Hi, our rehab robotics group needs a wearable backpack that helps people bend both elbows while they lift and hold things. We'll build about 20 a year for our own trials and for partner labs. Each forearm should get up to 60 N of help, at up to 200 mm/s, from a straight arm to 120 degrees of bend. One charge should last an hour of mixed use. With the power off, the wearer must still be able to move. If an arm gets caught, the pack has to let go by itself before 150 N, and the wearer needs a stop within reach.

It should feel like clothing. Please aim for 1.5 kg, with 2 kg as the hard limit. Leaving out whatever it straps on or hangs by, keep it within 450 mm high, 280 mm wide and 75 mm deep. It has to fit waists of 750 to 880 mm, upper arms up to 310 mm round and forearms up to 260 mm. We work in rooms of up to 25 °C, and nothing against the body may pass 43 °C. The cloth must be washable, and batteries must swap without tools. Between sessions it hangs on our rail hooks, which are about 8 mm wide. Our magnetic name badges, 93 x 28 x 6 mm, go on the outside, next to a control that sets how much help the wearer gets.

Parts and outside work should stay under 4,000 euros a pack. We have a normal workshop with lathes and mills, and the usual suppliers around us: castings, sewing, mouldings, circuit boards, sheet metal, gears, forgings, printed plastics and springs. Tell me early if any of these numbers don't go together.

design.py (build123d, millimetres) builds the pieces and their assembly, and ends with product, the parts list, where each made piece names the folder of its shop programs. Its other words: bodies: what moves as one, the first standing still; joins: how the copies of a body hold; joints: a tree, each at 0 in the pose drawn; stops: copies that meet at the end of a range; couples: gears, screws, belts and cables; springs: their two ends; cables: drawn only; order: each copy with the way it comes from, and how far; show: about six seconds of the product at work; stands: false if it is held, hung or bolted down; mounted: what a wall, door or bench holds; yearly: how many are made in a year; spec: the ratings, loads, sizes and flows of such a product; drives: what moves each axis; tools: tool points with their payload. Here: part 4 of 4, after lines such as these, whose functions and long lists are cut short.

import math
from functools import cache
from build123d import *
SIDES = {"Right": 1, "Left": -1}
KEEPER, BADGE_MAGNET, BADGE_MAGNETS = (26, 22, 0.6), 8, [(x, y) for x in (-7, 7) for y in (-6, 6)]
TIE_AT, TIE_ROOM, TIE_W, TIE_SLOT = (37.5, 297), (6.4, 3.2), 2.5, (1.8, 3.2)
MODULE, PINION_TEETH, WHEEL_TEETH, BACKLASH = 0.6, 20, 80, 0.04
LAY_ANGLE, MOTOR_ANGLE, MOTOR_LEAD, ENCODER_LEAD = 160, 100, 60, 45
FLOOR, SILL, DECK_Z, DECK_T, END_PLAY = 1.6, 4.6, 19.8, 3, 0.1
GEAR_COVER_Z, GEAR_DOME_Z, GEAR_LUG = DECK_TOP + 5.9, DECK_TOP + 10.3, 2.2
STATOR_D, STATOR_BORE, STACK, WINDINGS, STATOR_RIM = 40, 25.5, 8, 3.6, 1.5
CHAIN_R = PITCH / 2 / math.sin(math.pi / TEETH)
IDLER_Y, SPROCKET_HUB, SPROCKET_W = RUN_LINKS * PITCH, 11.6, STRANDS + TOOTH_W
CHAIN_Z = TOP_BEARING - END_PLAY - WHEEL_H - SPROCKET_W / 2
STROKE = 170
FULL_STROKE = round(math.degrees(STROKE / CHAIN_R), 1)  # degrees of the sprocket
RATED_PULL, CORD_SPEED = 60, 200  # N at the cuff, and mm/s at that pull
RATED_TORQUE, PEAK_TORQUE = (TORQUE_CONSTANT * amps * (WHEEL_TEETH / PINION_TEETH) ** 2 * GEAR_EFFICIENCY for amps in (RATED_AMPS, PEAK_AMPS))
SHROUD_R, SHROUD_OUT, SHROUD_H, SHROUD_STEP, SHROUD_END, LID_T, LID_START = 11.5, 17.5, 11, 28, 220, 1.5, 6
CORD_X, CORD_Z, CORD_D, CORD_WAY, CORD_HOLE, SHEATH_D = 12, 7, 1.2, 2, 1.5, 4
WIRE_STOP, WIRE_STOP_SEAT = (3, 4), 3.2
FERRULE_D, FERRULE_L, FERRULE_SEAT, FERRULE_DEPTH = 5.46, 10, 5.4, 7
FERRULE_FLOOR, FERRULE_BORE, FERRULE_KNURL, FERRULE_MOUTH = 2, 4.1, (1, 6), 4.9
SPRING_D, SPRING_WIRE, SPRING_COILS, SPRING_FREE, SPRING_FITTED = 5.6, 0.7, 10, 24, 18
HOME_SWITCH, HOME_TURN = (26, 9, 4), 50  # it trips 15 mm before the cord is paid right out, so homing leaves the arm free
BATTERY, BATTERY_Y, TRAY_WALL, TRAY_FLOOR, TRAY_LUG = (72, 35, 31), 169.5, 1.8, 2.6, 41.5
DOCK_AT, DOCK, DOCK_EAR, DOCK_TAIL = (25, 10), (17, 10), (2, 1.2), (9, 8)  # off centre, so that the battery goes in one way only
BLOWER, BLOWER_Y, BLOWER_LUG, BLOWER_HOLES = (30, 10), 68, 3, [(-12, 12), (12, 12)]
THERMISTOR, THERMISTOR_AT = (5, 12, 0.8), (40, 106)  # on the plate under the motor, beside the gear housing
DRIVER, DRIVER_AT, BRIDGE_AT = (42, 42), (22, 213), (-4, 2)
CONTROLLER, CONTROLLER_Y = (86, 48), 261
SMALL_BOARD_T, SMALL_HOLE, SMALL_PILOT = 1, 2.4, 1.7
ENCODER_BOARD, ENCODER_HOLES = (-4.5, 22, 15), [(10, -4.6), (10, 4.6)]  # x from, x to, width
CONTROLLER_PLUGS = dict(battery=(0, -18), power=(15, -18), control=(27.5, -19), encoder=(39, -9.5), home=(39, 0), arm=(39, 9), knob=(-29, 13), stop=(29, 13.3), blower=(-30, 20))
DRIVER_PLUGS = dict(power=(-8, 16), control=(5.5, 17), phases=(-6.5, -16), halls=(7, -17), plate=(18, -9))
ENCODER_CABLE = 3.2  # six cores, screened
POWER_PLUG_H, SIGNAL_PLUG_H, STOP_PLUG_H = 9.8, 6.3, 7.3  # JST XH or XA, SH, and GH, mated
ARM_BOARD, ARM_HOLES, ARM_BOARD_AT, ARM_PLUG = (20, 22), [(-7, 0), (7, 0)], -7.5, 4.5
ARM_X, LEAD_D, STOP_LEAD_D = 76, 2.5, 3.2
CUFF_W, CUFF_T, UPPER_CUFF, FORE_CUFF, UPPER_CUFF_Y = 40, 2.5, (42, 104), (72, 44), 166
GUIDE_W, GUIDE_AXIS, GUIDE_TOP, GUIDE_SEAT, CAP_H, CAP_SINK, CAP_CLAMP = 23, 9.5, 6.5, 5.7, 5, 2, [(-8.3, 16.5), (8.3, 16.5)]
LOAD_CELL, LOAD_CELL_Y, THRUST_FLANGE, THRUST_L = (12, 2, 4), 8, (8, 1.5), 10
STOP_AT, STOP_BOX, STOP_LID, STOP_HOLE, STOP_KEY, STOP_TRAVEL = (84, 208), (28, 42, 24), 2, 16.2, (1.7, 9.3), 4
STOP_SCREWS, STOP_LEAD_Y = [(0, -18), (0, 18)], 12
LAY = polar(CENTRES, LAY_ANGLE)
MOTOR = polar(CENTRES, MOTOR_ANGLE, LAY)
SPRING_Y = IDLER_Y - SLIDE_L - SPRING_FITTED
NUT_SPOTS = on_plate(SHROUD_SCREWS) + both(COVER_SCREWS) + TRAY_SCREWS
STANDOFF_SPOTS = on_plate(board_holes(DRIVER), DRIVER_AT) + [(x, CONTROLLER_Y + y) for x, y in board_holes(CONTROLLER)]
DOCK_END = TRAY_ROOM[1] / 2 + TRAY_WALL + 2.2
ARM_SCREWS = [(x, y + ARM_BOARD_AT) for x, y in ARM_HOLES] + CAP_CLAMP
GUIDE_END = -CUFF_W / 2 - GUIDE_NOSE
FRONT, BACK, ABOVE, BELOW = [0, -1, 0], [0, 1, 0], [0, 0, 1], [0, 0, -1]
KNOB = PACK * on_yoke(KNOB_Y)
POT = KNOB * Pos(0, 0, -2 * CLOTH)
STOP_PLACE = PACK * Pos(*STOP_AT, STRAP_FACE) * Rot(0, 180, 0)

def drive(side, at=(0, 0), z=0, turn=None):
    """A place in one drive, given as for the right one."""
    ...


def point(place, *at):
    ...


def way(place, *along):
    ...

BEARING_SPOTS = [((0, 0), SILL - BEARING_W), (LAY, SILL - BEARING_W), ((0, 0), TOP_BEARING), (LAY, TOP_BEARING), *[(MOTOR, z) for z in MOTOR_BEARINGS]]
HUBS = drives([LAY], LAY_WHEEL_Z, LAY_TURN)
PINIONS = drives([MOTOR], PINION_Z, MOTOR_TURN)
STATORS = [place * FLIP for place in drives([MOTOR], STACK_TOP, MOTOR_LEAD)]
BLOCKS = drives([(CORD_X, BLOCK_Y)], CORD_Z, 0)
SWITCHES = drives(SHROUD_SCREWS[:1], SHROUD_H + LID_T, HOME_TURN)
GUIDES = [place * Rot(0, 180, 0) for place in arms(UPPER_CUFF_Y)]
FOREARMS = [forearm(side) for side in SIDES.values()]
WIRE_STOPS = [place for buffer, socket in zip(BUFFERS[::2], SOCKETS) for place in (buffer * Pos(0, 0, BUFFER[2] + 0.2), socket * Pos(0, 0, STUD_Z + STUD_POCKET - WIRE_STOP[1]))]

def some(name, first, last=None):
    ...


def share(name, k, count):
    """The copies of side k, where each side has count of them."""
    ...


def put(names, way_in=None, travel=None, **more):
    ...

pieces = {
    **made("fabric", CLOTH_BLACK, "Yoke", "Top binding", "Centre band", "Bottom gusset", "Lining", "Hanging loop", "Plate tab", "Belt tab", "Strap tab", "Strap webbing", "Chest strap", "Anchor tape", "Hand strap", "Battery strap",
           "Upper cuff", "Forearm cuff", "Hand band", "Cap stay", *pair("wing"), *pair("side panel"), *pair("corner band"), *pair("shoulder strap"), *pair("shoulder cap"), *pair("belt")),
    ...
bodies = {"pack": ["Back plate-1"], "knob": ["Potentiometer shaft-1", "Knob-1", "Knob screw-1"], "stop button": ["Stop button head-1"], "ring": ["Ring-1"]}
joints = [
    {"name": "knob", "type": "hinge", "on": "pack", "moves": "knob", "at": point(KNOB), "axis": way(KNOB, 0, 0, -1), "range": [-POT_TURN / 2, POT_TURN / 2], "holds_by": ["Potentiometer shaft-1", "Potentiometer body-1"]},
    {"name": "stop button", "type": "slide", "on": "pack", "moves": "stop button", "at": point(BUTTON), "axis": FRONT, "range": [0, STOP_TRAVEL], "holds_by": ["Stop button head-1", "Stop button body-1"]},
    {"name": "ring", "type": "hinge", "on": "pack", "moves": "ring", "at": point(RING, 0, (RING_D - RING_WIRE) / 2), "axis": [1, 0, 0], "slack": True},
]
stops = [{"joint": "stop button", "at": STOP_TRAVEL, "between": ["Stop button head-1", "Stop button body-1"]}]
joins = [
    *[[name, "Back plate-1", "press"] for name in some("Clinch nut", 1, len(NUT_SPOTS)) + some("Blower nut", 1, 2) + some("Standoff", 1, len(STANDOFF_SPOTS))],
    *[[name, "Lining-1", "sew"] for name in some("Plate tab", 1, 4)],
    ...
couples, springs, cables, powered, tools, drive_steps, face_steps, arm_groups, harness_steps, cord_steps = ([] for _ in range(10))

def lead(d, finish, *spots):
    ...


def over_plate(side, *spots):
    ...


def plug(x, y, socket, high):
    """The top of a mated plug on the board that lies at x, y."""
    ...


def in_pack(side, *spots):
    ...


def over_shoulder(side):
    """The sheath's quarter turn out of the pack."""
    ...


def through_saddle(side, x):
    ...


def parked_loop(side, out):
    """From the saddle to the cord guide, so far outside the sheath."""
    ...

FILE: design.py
for k, (Side, s) in enumerate(SIDES.items(), 1):
    side = Side.lower()
    one = lambda name: f"{name}-{k}"
    own = lambda name: f"{Side} {name}-1"
    inner, outer = (share(name, k, len(BEARING_SPOTS)) for name in ("Bearing inner ring", "Bearing outer ring"))
    washers, pins, dowels, buffers, wire_stops = (share(name, k, 2) for name in ("Friction washer", "Spring pin", "Dowel", "Buffer", "Wire stop"))
    shaft_magnet, block_magnet, inserts = one("Encoder magnet"), one("Home magnet"), share("Insert", k, len(ARM_SCREWS))
    anchor_tab, anchor_lock, hand_tab, hand_lock = (f"Strap {name}-{k + n}" for n in (2, 4) for name in ("tab", "lock"))
    slip_stack = [washers[0], one("Lay wheel"), washers[1], one("Pressure washer"), one("Disc spring"), one("Slip nut")]  # it turns as one with its hub
    bodies |= {
        f"{side} sprocket": [one("Sprocket shaft"), one("Wheel"), pins[0], shaft_magnet, inner[0], inner[2]],
        f"{side} lay shaft": [one("Lay shaft"), one("Slip hub"), *slip_stack, pins[1], inner[1], inner[3]],
        f"{side} motor": [one("Motor rotor"), one("Rotor shaft"), one("Motor pinion"), one("Set screw"), *inner[4:]],
        f"{side} idler": [one("Idler"), one("Idler bush")],
        f"{side} block": [one("Stop block"), block_magnet, *buffers, wire_stops[0]],
        f"{side} cuff": [*[one(name) for name in ("Forearm cuff", "Forearm closure", "Forearm plate", "Hand strap", "Hand band", "Hand closure", "Link ring", "Breakaway socket", "Swivel stud")],
                         hand_tab, hand_lock, wire_stops[1]],
    }
    hinge = lambda name, at, z, **more: {"name": f"{side} {name}", "type": "hinge", "on": "pack", "moves": f"{side} {name}", "at": point(drive(s, at, z)), "axis": [0, -s, 0], **more}
    cord_exit = point(GUIDES[k - 1], 0, GUIDE_END, 0)
    joints += [
        hinge("sprocket", (0, 0), CHAIN_Z, range=[0, FULL_STROKE]), hinge("lay shaft", LAY, CHAIN_Z), hinge("motor", MOTOR, DECK_Z), hinge("idler", (0, IDLER_Y), CHAIN_Z),
        {"name": f"{side} block", "type": "slide", "on": "pack", "moves": f"{side} block", "at": point(BLOCKS[k - 1]), "axis": ABOVE, "range": [0, STROKE]},
        {"name": f"{side} cord", "type": "cord", "on": "pack", "moves": f"{side} cuff", "at": cord_exit, "axis": BELOW, "range": [0, STROKE]},
    ]
    stops += [{"joint": f"{side} block", "at": end, "between": [buffer, own("shroud")]} for end, buffer in zip((0, STROKE), buffers)]
    couples += [
        {"follows": f"{side} lay shaft", "drive": f"{side} sprocket", "ratio": -WHEEL_TEETH / PINION_TEETH, "between": [one("Lay shaft"), one("Wheel")]},
        {"follows": f"{side} motor", "drive": f"{side} lay shaft", "ratio": -WHEEL_TEETH / PINION_TEETH, "between": [one("Motor pinion"), one("Lay wheel")]},
        {"follows": f"{side} idler", "drive": f"{side} sprocket", "between": [one("Idler"), one("Sprocket shaft")], "belt": one("Chain")},
        {"follows": f"{side} block", "drive": f"{side} sprocket", "ratio": math.radians(CHAIN_R), "between": [one("Stop block"), one("Sprocket shaft")], "belt": one("Chain")},  # it rides on the straight run
        {"follows": f"{side} cord", "drive": f"{side} block", "ratio": 1, "cable": True},
    ]
    powered.append({"joint": f"{side} sprocket", "by": [one("Motor stator"), one("Motor rotor")], "rated": round(RATED_TORQUE / 1000, 3), "peak": round(PEAK_TORQUE / 1000, 2),
                    "speed": round(math.degrees(CORD_SPEED / CHAIN_R)), "brake": False})
    tools.append({"on": one("Forearm plate"), "at": point(FOREARMS[k - 1]), "payload_kg": RATED_PULL / 10})
    springs.append({"copy": one("Take-up spring"), "from": ["pack", point(drive(s, (0, SPRING_Y), CHAIN_Z))], "to": ["pack", point(drive(s, (0, SPRING_Y + SPRING_FITTED), CHAIN_Z))]})
    joins += [
        *[[name, own("gear housing"), "press"] for name in (*outer[:2], *dowels)], *[[name, own("deck"), "press"] for name in outer[2:]],
        # A push fit on the shafts, so that the deck lifts off
        *[[ring, one(shaft), "press"] for ring, shaft in zip(inner, ("Sprocket shaft", "Lay shaft", "Sprocket shaft", "Lay shaft", "Rotor shaft", "Rotor shaft"))],
        [one("Idler bush"), one("Idler"), "press"], [one("Idler pin"), one("Idler slide"), "press"], [one("Ferrule"), own("shroud"), "press"], *[[name, one("Stop block"), "press"] for name in buffers],
        *[[pin_name, one(name), "press"] for pin_name, names in zip(pins, (("Wheel", "Sprocket shaft"), ("Slip hub", "Lay shaft"))) for name in names],
        *[[name, one("Cord guide"), "press"] for name in inserts],
        [one("Motor stator"), own("deck"), "glue"], [one("Motor rotor"), one("Rotor shaft"), "glue"],
        [shaft_magnet, one("Sprocket shaft"), "glue"], [block_magnet, one("Stop block"), "glue"], *[[one(name), "Back plate-1", "glue"] for name in ("Plate thermistor", "Gap pad")],
        [one("Swivel stud"), one("Breakaway socket"), "snap"], *[[one("Link ring"), one(name), "linked"] for name in ("Forearm plate", "Breakaway socket")],  # the stud turns and the socket swings
        *[[own(name), "Lining-1", "sew"] for name in ("wing", "shoulder strap")], *[[own(name), "Zip-1", "sew"] for name in ("side panel", "corner band")],
        # Printed pieces are sewn on through their stitch holes; tabs, tapes and belts are sewn to themselves round a bar
        *[[a, b, "sew"] for a, b in (
            (own("side panel"), "Glossy panel-1"), (own("side panel"), own("wing")), (own("wing"), "Yoke-1"), (own("corner band"), "Glossy panel-1"), (own("corner band"), "Centre band-1"),
            (own("corner band"), "Bottom gusset-1"), (one("Belt tab"), "Lining-1"), (one("Belt tab"), one("Adjuster")), (own("belt"), one("Adjuster")), (one("Chest strap"), own("shoulder strap")),
            (one("Strap tab"), own("shoulder strap")), (one("Strap tab"), one("Strap lock")), (one("Strap webbing"), "Lining-1"), (own("saddle"), own("shoulder strap")),
            (own("shoulder cap"), own("shoulder strap")), (one("Cap stay"), own("shoulder strap")), (one("Cap stay"), own("shoulder cap")),
            (anchor_tab, own("shoulder cap")), (anchor_tab, anchor_lock), (one("Anchor tape"), one("Cord guide")), (one("Cord guide"), one("Upper cuff")), (one("Upper closure"), one("Upper cuff")),
            (one("Forearm cuff"), one("Forearm plate")), (one("Forearm closure"), one("Forearm cuff")),
            (one("Hand strap"), one("Forearm plate")), (hand_tab, hand_lock), (hand_tab, one("Hand band")), (one("Hand closure"), one("Hand band")))],
    ]

    rings = lambda *numbers: [name for n in numbers for name in (outer[n], inner[n])]
    drive_steps += [
        {"group": f"{side} housing", "steps": [put(own("gear housing")), put(rings(0), FRONT, 25), put(rings(1), FRONT, 25), put(dowels, FRONT, 10)]},
        put(f"@{side} housing", FRONT, 30), put(share("Housing screw", k, 4), BACK, 12),
        {"group": f"{side} shroud", "steps": [put(own("shroud")), put(one("Ferrule"), ABOVE, 12)]}, put(f"@{side} shroud", FRONT, 30),
        {"group": f"{side} idler", "steps": [put(one("Idler")), put(one("Idler bush"), FRONT, 8)]},
        {"group": f"{side} take-up", "steps": [put(one("Idler slide")), put(one("Idler pin"), FRONT, 12), put(f"@{side} idler", FRONT, 12)]},
        {"group": f"{side} block", "steps": [put(one("Stop block")), put(block_magnet, FRONT, 6), put(buffers[1], ABOVE, 10), put(wire_stops[0], BELOW, 12), put(buffers[0], BELOW, 10)]},
        {"group": f"{side} output", "steps": [put(one("Sprocket shaft")), put(shaft_magnet, FRONT, 6), put(one("Wheel"), FRONT, 25), put(pins[0], [s, 0, 0], 35)]},
        {"group": f"{side} chain", "steps": [put([f"@{side} output", f"@{side} take-up"]), put(one("Chain"), in_place="wound"), put(f"@{side} block", [s, 0, 0], 25)]},
        put(f"@{side} chain", FRONT, 30), put(one("Take-up spring"), FRONT, 15), put(one("Shroud lid"), path=[[0, 0, 22], [0, -20, 0]]),
        put(share("Shroud screw", k, 3), FRONT, 25), put(one("Home switch"), FRONT, 20), put(one("Switch screw"), FRONT, 25), put(one("Lay shaft"), FRONT, 30),
        # The rotor takes its lower bearing first, by a sleeve on the inner ring. In the deck, pins through the web's holes press that bearing's outer ring flush,
        # while a tube backs the upper bearing's inner ring: no force goes through the balls.
        {"group": f"{side} rotor", "steps": [put(one("Rotor shaft")), put(rings(4), FRONT, 30), put(one("Motor rotor"), FRONT, 30)]},
        {"group": f"{side} deck", "steps": [put(own("deck")), put(rings(2), BACK, 15), put(rings(3), BACK, 15), put(rings(5), BACK, 20), put(one("Bearing spacer"), BACK, 15),
                                            put(one("Motor stator"), BACK, 20), put(f"@{side} rotor", BACK, 35)]},
        put(f"@{side} deck", FRONT, 35), put(share("Deck screw", k, 4), FRONT, 20),
        put(one("Slip hub"), FRONT, 15), put(pins[1], way(HUBS[k - 1], 1, 0, 0), 12), *[put(name, FRONT, 10) for name in slip_stack], put(one("Motor pinion"), FRONT, 15), put(one("Set screw"), way(PINIONS[k - 1], 1, 0, 0), 6),
        put(own("gear cover"), FRONT, 20), put(share("Gear cover screw", k, 3), FRONT, 15), put(one("Encoder board"), FRONT, 15), put(share("Encoder screw", k, 2), FRONT, 12),
    ]
    face_steps += [put(own("side panel"), FRONT, 70), put(own("wing"), FRONT, 70), put(own("corner band"), FRONT, 70)]
    arm_groups += [
        {"group": f"{side} belt", "steps": [put([one("Adjuster"), "Belt buckle plug-1" if s > 0 else "Belt buckle socket-1"]), put([one("Belt tab"), own("belt")], in_place="threaded")]},
        {"group": f"{side} guide", "steps": [put(one("Cord guide")), put(inserts, BACK, 6)]},
        {"group": f"{side} upper arm", "steps": [put(one("Upper cuff")), put(one("Upper closure"), ABOVE, 45), put(f"@{side} guide", BACK, 20)]},
        {"group": f"{side} strap", "steps": [put(own("shoulder strap")), put(own("saddle"), ABOVE, 15), put(own("shoulder cap"), BACK, 70), put(one("Cap stay"), [-s, 0, 0], 40),
                                             *([put("Stop box-1", BACK, 30)] if s > 0 else []), put(anchor_lock, BACK, 30), put(f"@{side} upper arm", BACK, 30), put([anchor_tab, one("Anchor tape")], in_place="threaded")]},
    ]
    harness_steps += [put(f"@{side} belt", BACK, 40), put(f"@{side} strap", BACK, 100), put(one("Strap lock"), [-s, 0, 0], 50), put([one("Strap tab"), one("Strap webbing")], in_place="threaded")]
    cord_steps += [
        put(one("Load cell"), BACK, 20), put(one("Thrust ferrule"), BACK, 20), put(one("Arm board"), BACK, 10), put(one("Sensor cap"), BACK, 15), put(share("Cap screw", k, 4), BACK, 12),
        put(share("Sheath tie", k, 2), in_place="tied"),
        {"group": f"{side} stud", "steps": [put(one("Swivel stud")), put(wire_stops[1], BELOW, 10)]},
        {"group": f"{side} link", "steps": [put(one("Breakaway socket")), put(f"@{side} stud", ABOVE, 15)]},
        {"group": f"{side} hand", "steps": [put(one("Hand band")), put(one("Hand closure"), BACK, 30), put(hand_lock, BELOW, 10), put(hand_tab, in_place="threaded")]},
        {"group": f"{side} forearm", "steps": [put(one("Forearm cuff")), put(one("Forearm closure"), BACK, 45), put(one("Forearm plate"), ABOVE, 20), put(f"@{side} hand", FRONT, 45),
                                               put(one("Hand strap"), in_place="threaded"), put(f"@{side} link", ABOVE, 15), put(one("Link ring"), in_place="opened")]},
        put(f"@{side} forearm", BACK, 140),
    ]

    guide, ferrule_floor = GUIDES[k - 1], point(drive(s, (CORD_X, SHROUD_END - FERRULE_DEPTH + FERRULE_FLOOR), CORD_Z))
    sheath = [ferrule_floor, *over_shoulder(s), *through_saddle(s, 9.6), *parked_loop(s, 0), *[point(guide, 0, LOAD_CELL_Y + LOAD_CELL[2] + y, 0) for y in (THRUST_L, FERRULE_FLOOR)]]
    lead(SHEATH_D, "black rubber", *sheath)  # a Bowden sheath with a PTFE liner, bonded in both its ferrules with epoxy
    # The cord is coated 1 x 19 stainless wire rope, stiff enough for the block to push it out; a stop is swaged on each end
    lead(CORD_D, "stainless steel", [f"{side} block", point(WIRE_STOPS[2 * k - 2], 0, 0, WIRE_STOP[1] / 2), ABOVE], point(drive(s, (CORD_X, SHROUD_END - FERRULE_DEPTH), CORD_Z)), *sheath,
         ["pack", cord_exit, BELOW], [f"{side} cuff", point(WIRE_STOPS[2 * k - 1], 0, 0, WIRE_STOP[1] / 2), BELOW])

    stator, encoder = STATORS[k - 1], drive(s, z=GEAR_COVER_Z - 1.5, turn=ENCODER_LEAD)
    to_driver = lambda name, high: plug(s * DRIVER_AT[0], DRIVER_AT[1], DRIVER_PLUGS[name], high)
    to_controller = lambda name, high=SIGNAL_PLUG_H: plug(0, CONTROLLER_Y, (s * CONTROLLER_PLUGS[name][0], CONTROLLER_PLUGS[name][1]), high)
    over = lambda socket, x, y, z: [socket[0] + s * x, socket[1] - z, socket[2] + y]
    phases, halls, power, control = (to_driver(name, POWER_PLUG_H if name in ("phases", "power") else SIGNAL_PLUG_H) for name in ("phases", "halls", "power", "control"))
    lead(2.8, "black rubber", *[point(stator, x, -2 * s, STACK + 2) for x in (18.5, 24)], *over_plate(s, (38, 143.5, 11), (42, 151, 18), (44, 165, 21), (44, 182, 22), (41, 195, 25)), over(phases, 6, 0, 7.5), phases)
    sensor = to_driver("plate", SIGNAL_PLUG_H)
    lead(1, "grey rubber", *over_plate(s, (THERMISTOR_AT[0], THERMISTOR_AT[1] + THERMISTOR[1] / 2, 0.5), (43, 120, 0.6), (44.5, 145, 0.6), (42, 158, 7), (41.5, 186, 9), (40, 190.8, 10)),
         over(sensor, 0, -13.2, 0), over(sensor, 0, -5, 4), sensor)
    lead(2.2, "grey rubber", *[point(stator, x, 1.4 * s, STACK + WINDINGS + 1.5) for x in (17, 24)], *over_plate(s, (41.5, 140.5, 5.5), (44, 146, 11), (47, 153, 16), (49, 165, 17), (49, 184, 18), (45, 199, 20)), over(halls, 6, 1, 7), halls)
    for socket, other, d, finish in ((power, to_controller("power", POWER_PLUG_H), 2.6, "red rubber"), (control, to_controller("control"), 2.4, "grey rubber")):
        middle = [(a + b) / 2 for a, b in zip(socket, other)]
        lead(d, finish, ["pack", socket, FRONT], over(middle, 0, 0, 7), ["pack", other, BACK])
    lead(ENCODER_CABLE, "grey rubber", point(encoder, ENCODER_BOARD[1]), point(encoder, ENCODER_BOARD[1] + 4), *over_plate(s, (77, 104, 25.5), (70, 128, 21), (62, 160, 17), (54, 205, 18), (49, 230, 20)), over(to_controller("encoder"), 7, -3, 6), to_controller("encoder"))
    lead(1.6, "grey rubber", point(SWITCHES[k - 1], 14, s * HOME_SWITCH[1] / 2, 2), *over_plate(s, (58, 251, 15.5), (52, 257.5, 17.5)), over(to_controller("home"), 6, 0, 5), to_controller("home"))
    on_guide = lambda *spots: [point(guide, x, y, GUIDE_TOP + z) for x, y, z in spots]
    board_edge, plug_z = ARM_BOARD_AT + ARM_BOARD[1] / 2, SMALL_BOARD_T + 1.5
    lead(LEAD_D, "black rubber", to_controller("arm"), over(to_controller("arm"), 1, 5, 3.5), *over_plate(s, (40, 283, 12), (39.6, 288, 4.5), *[(TIE_AT[0] + 1.8, TIE_AT[1] + y, 1.4) for y in (-3.5, -1.5, 3)], (42, 306, 1.6), (50, 312, 1.6)),
         *in_pack(s, (62, 317.5, 5.5), (69.5, 321.5, 1), (73, 324.5, -6)), *through_saddle(s, 6.2), *parked_loop(s, (SHEATH_D + LEAD_D) / 2)[:-1],
         *on_guide(*[(-ARM_PLUG, y, LEAD_D / 2) for y in (CUFF_W / 2 + 4, CUFF_W / 2, CUFF_W / 2 - 7)], (-ARM_PLUG, board_edge, plug_z)))
    lead(1, "grey rubber", *on_guide((0, LOAD_CELL_Y + 2, -0.5), (1, LOAD_CELL_Y + 1.5, 1.5), (3.5, LOAD_CELL_Y - 1, plug_z), (ARM_PLUG, board_edge, plug_z)))

battery_plug, battery_pins = (plug(0, CONTROLLER_Y, CONTROLLER_PLUGS["battery"], high) for high in (POWER_PLUG_H, POWER_PLUG_H - 3))
knob_plug, blower_plug = (plug(0, CONTROLLER_Y, CONTROLLER_PLUGS[name], SIGNAL_PLUG_H) for name in ("knob", "blower"))
stop_plug = plug(0, CONTROLLER_Y, CONTROLLER_PLUGS["stop"], STOP_PLUG_H)
lead(4, "red rubber", *over_plate(1, (DOCK_AT[0], BATTERY_Y + DOCK_END - 1.8, DOCK_TAIL[1]), (DOCK_AT[0], 191, 15), (23, 192.5, 25), (17, 200, 29), (5, 218, 25), (0, 236, 23), (0, 241.5, 20)), battery_plug, battery_pins)
lead(1.4, "grey rubber", *over_plate(-1, (0, BLOWER_Y + BLOWER[0] / 2, 1.5), (0, 90, 0.8), (0, 138, 0.8), (12, 146, 0.8), (36, 147, 2), (41, 153, 5), (41.5, 186, 6.5), (44.8, 192, 8), (44.8, 268, 9), (44, 276, 13), (36, 281, 16)), blower_plug)
lead(2, "grey rubber", knob_plug, *over_plate(1, (-29, 277, 20), (-27, 284, 25), (-23, 293, 22), (-20, 305, 12), (-19, 319, 6), (-10, 328, 4.5), (10, 328, 4.5), (20, 318, 5), (18, 300, 8), (8, 292.5, 11)), point(POT, -3, -12.5, -10))
lead(STOP_LEAD_D, "yellow rubber", stop_plug, *over_plate(1, (29.5, 278, 15), (32.5, 284, 11), (35.3, 288.5, 4.8), *[(TIE_AT[0] - 1.5, TIE_AT[1] + y, 1.6) for y in (-3.5, 3)], (38.5, 308, 1.8), (46, 316, 1.8)),
     *in_pack(1, (58, 320.5, 5.5), (66, 323.5, 1), (70, 325.8, -6)), *through_saddle(1, 3.2), *in_pack(1, (72, 325.5, -46), (62, 316, -64), (53, 295, -76), (52, 275, -80), (52, 245, -85), (56, 226, -91)),
     *[point(STOP_PLACE, x, y, STOP_BOX[2] - z) for x, y, z in ((18, STOP_LEAD_Y, 1.5), (12, STOP_LEAD_Y, 1.5), (6.5, STOP_LEAD_Y, 4.5), (3.5, 11, 10), (1.5, 7, 15))])

order = [
    put("Back plate-1"), put(some("Clinch nut", 1, len(NUT_SPOTS)) + some("Blower nut", 1, 2), BACK, 6), put(some("Standoff", 1, len(STANDOFF_SPOTS)), BACK, 10),
    put(["Blower-1", *some("Plate thermistor", 1, 2)], FRONT, 15), put(some("Blower screw", 1, 2), FRONT, 15),
    *drive_steps,
    put(some("Gap pad", 1, 2), FRONT, 15), put([*some("Driver board", 1, 2), "Controller board-1"], FRONT, 30), put(some("Board screw", 1, len(STANDOFF_SPOTS)), FRONT, 20),
    {"group": "tray", "steps": [put("Battery tray-1"), put("Battery connector-1", BACK, 12)]},
    put("@tray", FRONT, 30), put(some("Tray screw", 1, 2), FRONT, 45), put("Back pad-1", BACK, 20),
    # Harness and shell are sewn empty.
    *arm_groups,
    {"group": "harness", "steps": [put("Lining-1"), put("Lining pad-1", FRONT, 10), put(["Zip-1", "Zip slider-1"], FRONT, 10), put("Hanging loop-1", BACK, 20), *harness_steps,
                                   put(["Chest buckle plug-1", "Chest buckle socket-1"], BACK, 20), put(some("Chest strap", 1, 2), in_place="threaded")]},
    put("@harness", BACK, 20), put(some("Plate tab", 1, 4), in_place="threaded"), put(some("Closure patch", 1, 2), BELOW, 25), put(some("Closure patch", 3, 4), ABOVE, 25),
    # Sheaths and leads are laid over the shoulders and plugged in before the cover goes on. For washing they come off again, uncut: the studs are pulled
    # from their sockets, the sensor caps unscrewed and the leads unplugged; the cords lift out of guides and saddles, and draw back through the lining.
    *cord_steps,
    {"group": "stop", "steps": [put("Stop lid-1"), put(["Stop button body-1", "Stop button head-1"], BACK, 25), put("Stop button nut-1", FRONT, 20)]},
    put("@stop", BACK, 25), put(some("Lid screw", 1, 2), BACK, 8),
    put(some("Cable tie", 1, 2), in_place="threaded"), put("Inner cover-1", FRONT, 45), put(some("Cover screw", 1, 6), FRONT, 45),
    {"group": "battery lid", "steps": [put("Battery lid-1"), put("Battery pad-1", BACK, 10)]},
    put("Battery-1", FRONT, 45), put("@battery lid", FRONT, 10), put("Battery strap-1", in_place="threaded"), put("Closure patch-5", [1, 0, 0], 30),
    {"group": "badge bar", "steps": [put("Badge bar-1"), put(some("Badge magnet", 1, len(BADGE_MAGNETS)), way(KNOB, 0, 0, 1), 5)]},
    {"group": "yoke", "steps": [put("Yoke-1"), put("Yoke stiffener-1", BACK, 20)]},

    {"group": "shell", "steps": [put("Bottom gusset-1"), put("Glossy panel-1", FRONT, 70), *face_steps, put("Centre band-1", FRONT, 70), put("@yoke", FRONT, 70), put("Top binding-1", FRONT, 40),
                                 put(["Potentiometer body-1", "Potentiometer shaft-1"], way(KNOB, 0, 0, -1), 25), put("Potentiometer nut-1", way(KNOB, 0, 0, 1), 20),
                                 put("Knob-1", way(KNOB, 0, 0, 1), 20), put("Knob screw-1", way(KNOB, 0, 1, 0), 10), put("@badge bar", way(KNOB, 0, 0, -1), 10),
                                 put(["Badge case-1", "Badge keeper-1", "Badge matrix-1", "Badge lamps-1"], way(KNOB, 0, 0, 1), 10)]},
    # The knob's lead is plugged in through the cover, and the zip closed. The shoulder seam runs along the edge, clear of the plate.
    put("@shell", FRONT, 70),
    put("Hanger hook-1", path=[[0, 0, -3.5], [0, 30, 0]]), put("Ring-1", in_place="opened"),
]

product = {
    "name": "Soft robotic wear: arm-assist pack with two miniature chain drives",
    "yearly": 20,
    "pieces": pieces, "bodies": bodies, "joins": joins, "joints": joints, "stops": stops, "couples": couples, "springs": springs,
    "drives": powered, "tools": tools,
    # Rails
    #   25.9 V pack: protected 7S battery that drops onto a blade connector, 5 A fuse, 2.1 A at the rated pull, 4.4 A at most; it is swapped by its pull tab and charged outside the pack
    #   25.9 V main: behind a P-MOSFET that the knob's switch turns on; feeds the 65 V buck converter and the cut-off
    #   25.9 V motor: behind two P-MOSFETs, back to back; 1.75 A a driver, cut by its comparator at 2.2 A. A suppressor on each of the three boards clamps it at 33 to 38 V,
    #     under 50 V capacitors, so an arm may drive the motors with the battery out
    #   3.3 V logic: buck converter on the controller, 1 A, of which 0.4 A are used, and 0.12 A by the blower on its 2-core lead
    # Cut-off: the gate of its forward transistor runs through the stop button's first NC contact and the run latch. Its backward one, which lets braking current into the
    #   battery, conducts only while both bridges are enabled. A cord that is pulled out faster than its motor can follow has its bridge disabled, and coasts.
    # Run latch: set once, when the knob is switched on; cleared by the stop button's second NC contact or the buffered 0.2 s watchdog. It also gates both bridges' enables.
    #   Releasing the button starts nothing: the knob must be switched off and on. The processor reads the motor rail, and so finds a cut-off that has failed.
    # Each motor: its driver's three-phase bridge by a 3-core lead, its Hall sensors and thermistor by a 6-core lead; there is no brake
    # Each driver: motor rail by a 2-core lead; PWM, current, fault and Hall signals by a 10-core lead from the controller; its plate thermistor by 2 cores
    # Each output encoder: SPI of the controller, 6 cores; each home switch: an input, 3 cores; each arm board, with its load cell: I2C, 4 cores along the sheath
    # Each load cell: its arm board's converter, 4 cores and a screen in a 5-way plug, which doesn't enter the 4-way socket beside it
    # Knob: an analogue input and the main switch, 5 cores; stop button: a sheathed 4-core lead over the right shoulder, in the only latching JST GH plug; the badge has a cell of its own
    # Heat: 10 W while both arms hold the rated pull. The blower draws air over boards and motors and takes 0.7 W a kelvin, the shell 0.4: 9 K over the room.
    #   Each driver's bridge passes its heat through ground pours, vias and a gap pad into the back plate.
    #   Each driver pulls the fault line when the plate under its motor reaches 41 C or the winding 80 C; then, or at 45 C in the battery, the pull fades out.
    "cables": cables,
    "order": order,
    "show": [
        {"move": {"knob": 120}, "seconds": 0.6}, {"light": True, "seconds": 0.3},
        {"move": {"right sprocket": FULL_STROKE, "left sprocket": FULL_STROKE}, "seconds": 1.3},
        {"move": {"right sprocket": 0}, "seconds": 1.1},
        {"move": {"right sprocket": FULL_STROKE, "left sprocket": 0}, "seconds": 1.2},
        {"move": {"left sprocket": FULL_STROKE}, "seconds": 1.1},
        {"move": {"right sprocket": 0, "left sprocket": 0}, "seconds": 1.2},
    ],
    "stands": False, "mounted": ["Hanger hook-1"],
    "spec": {
        "grams": 1500, "volts": 25.9, "watts": 20, "run_hours": 1,
        "work": [{"drive": f"{side} sprocket", "by": "motor", "out": f"{side} cord", "travel": STROKE, "newtons": RATED_PULL, "rated": round(RATED_TORQUE)} for side in ("right", "left")],
        "loads": [{"on": name, "newtons": RATED_PULL, "way": BELOW} for name in some("Forearm plate", 1, 2) + some("Cord guide", 1, 2)],
    },
}
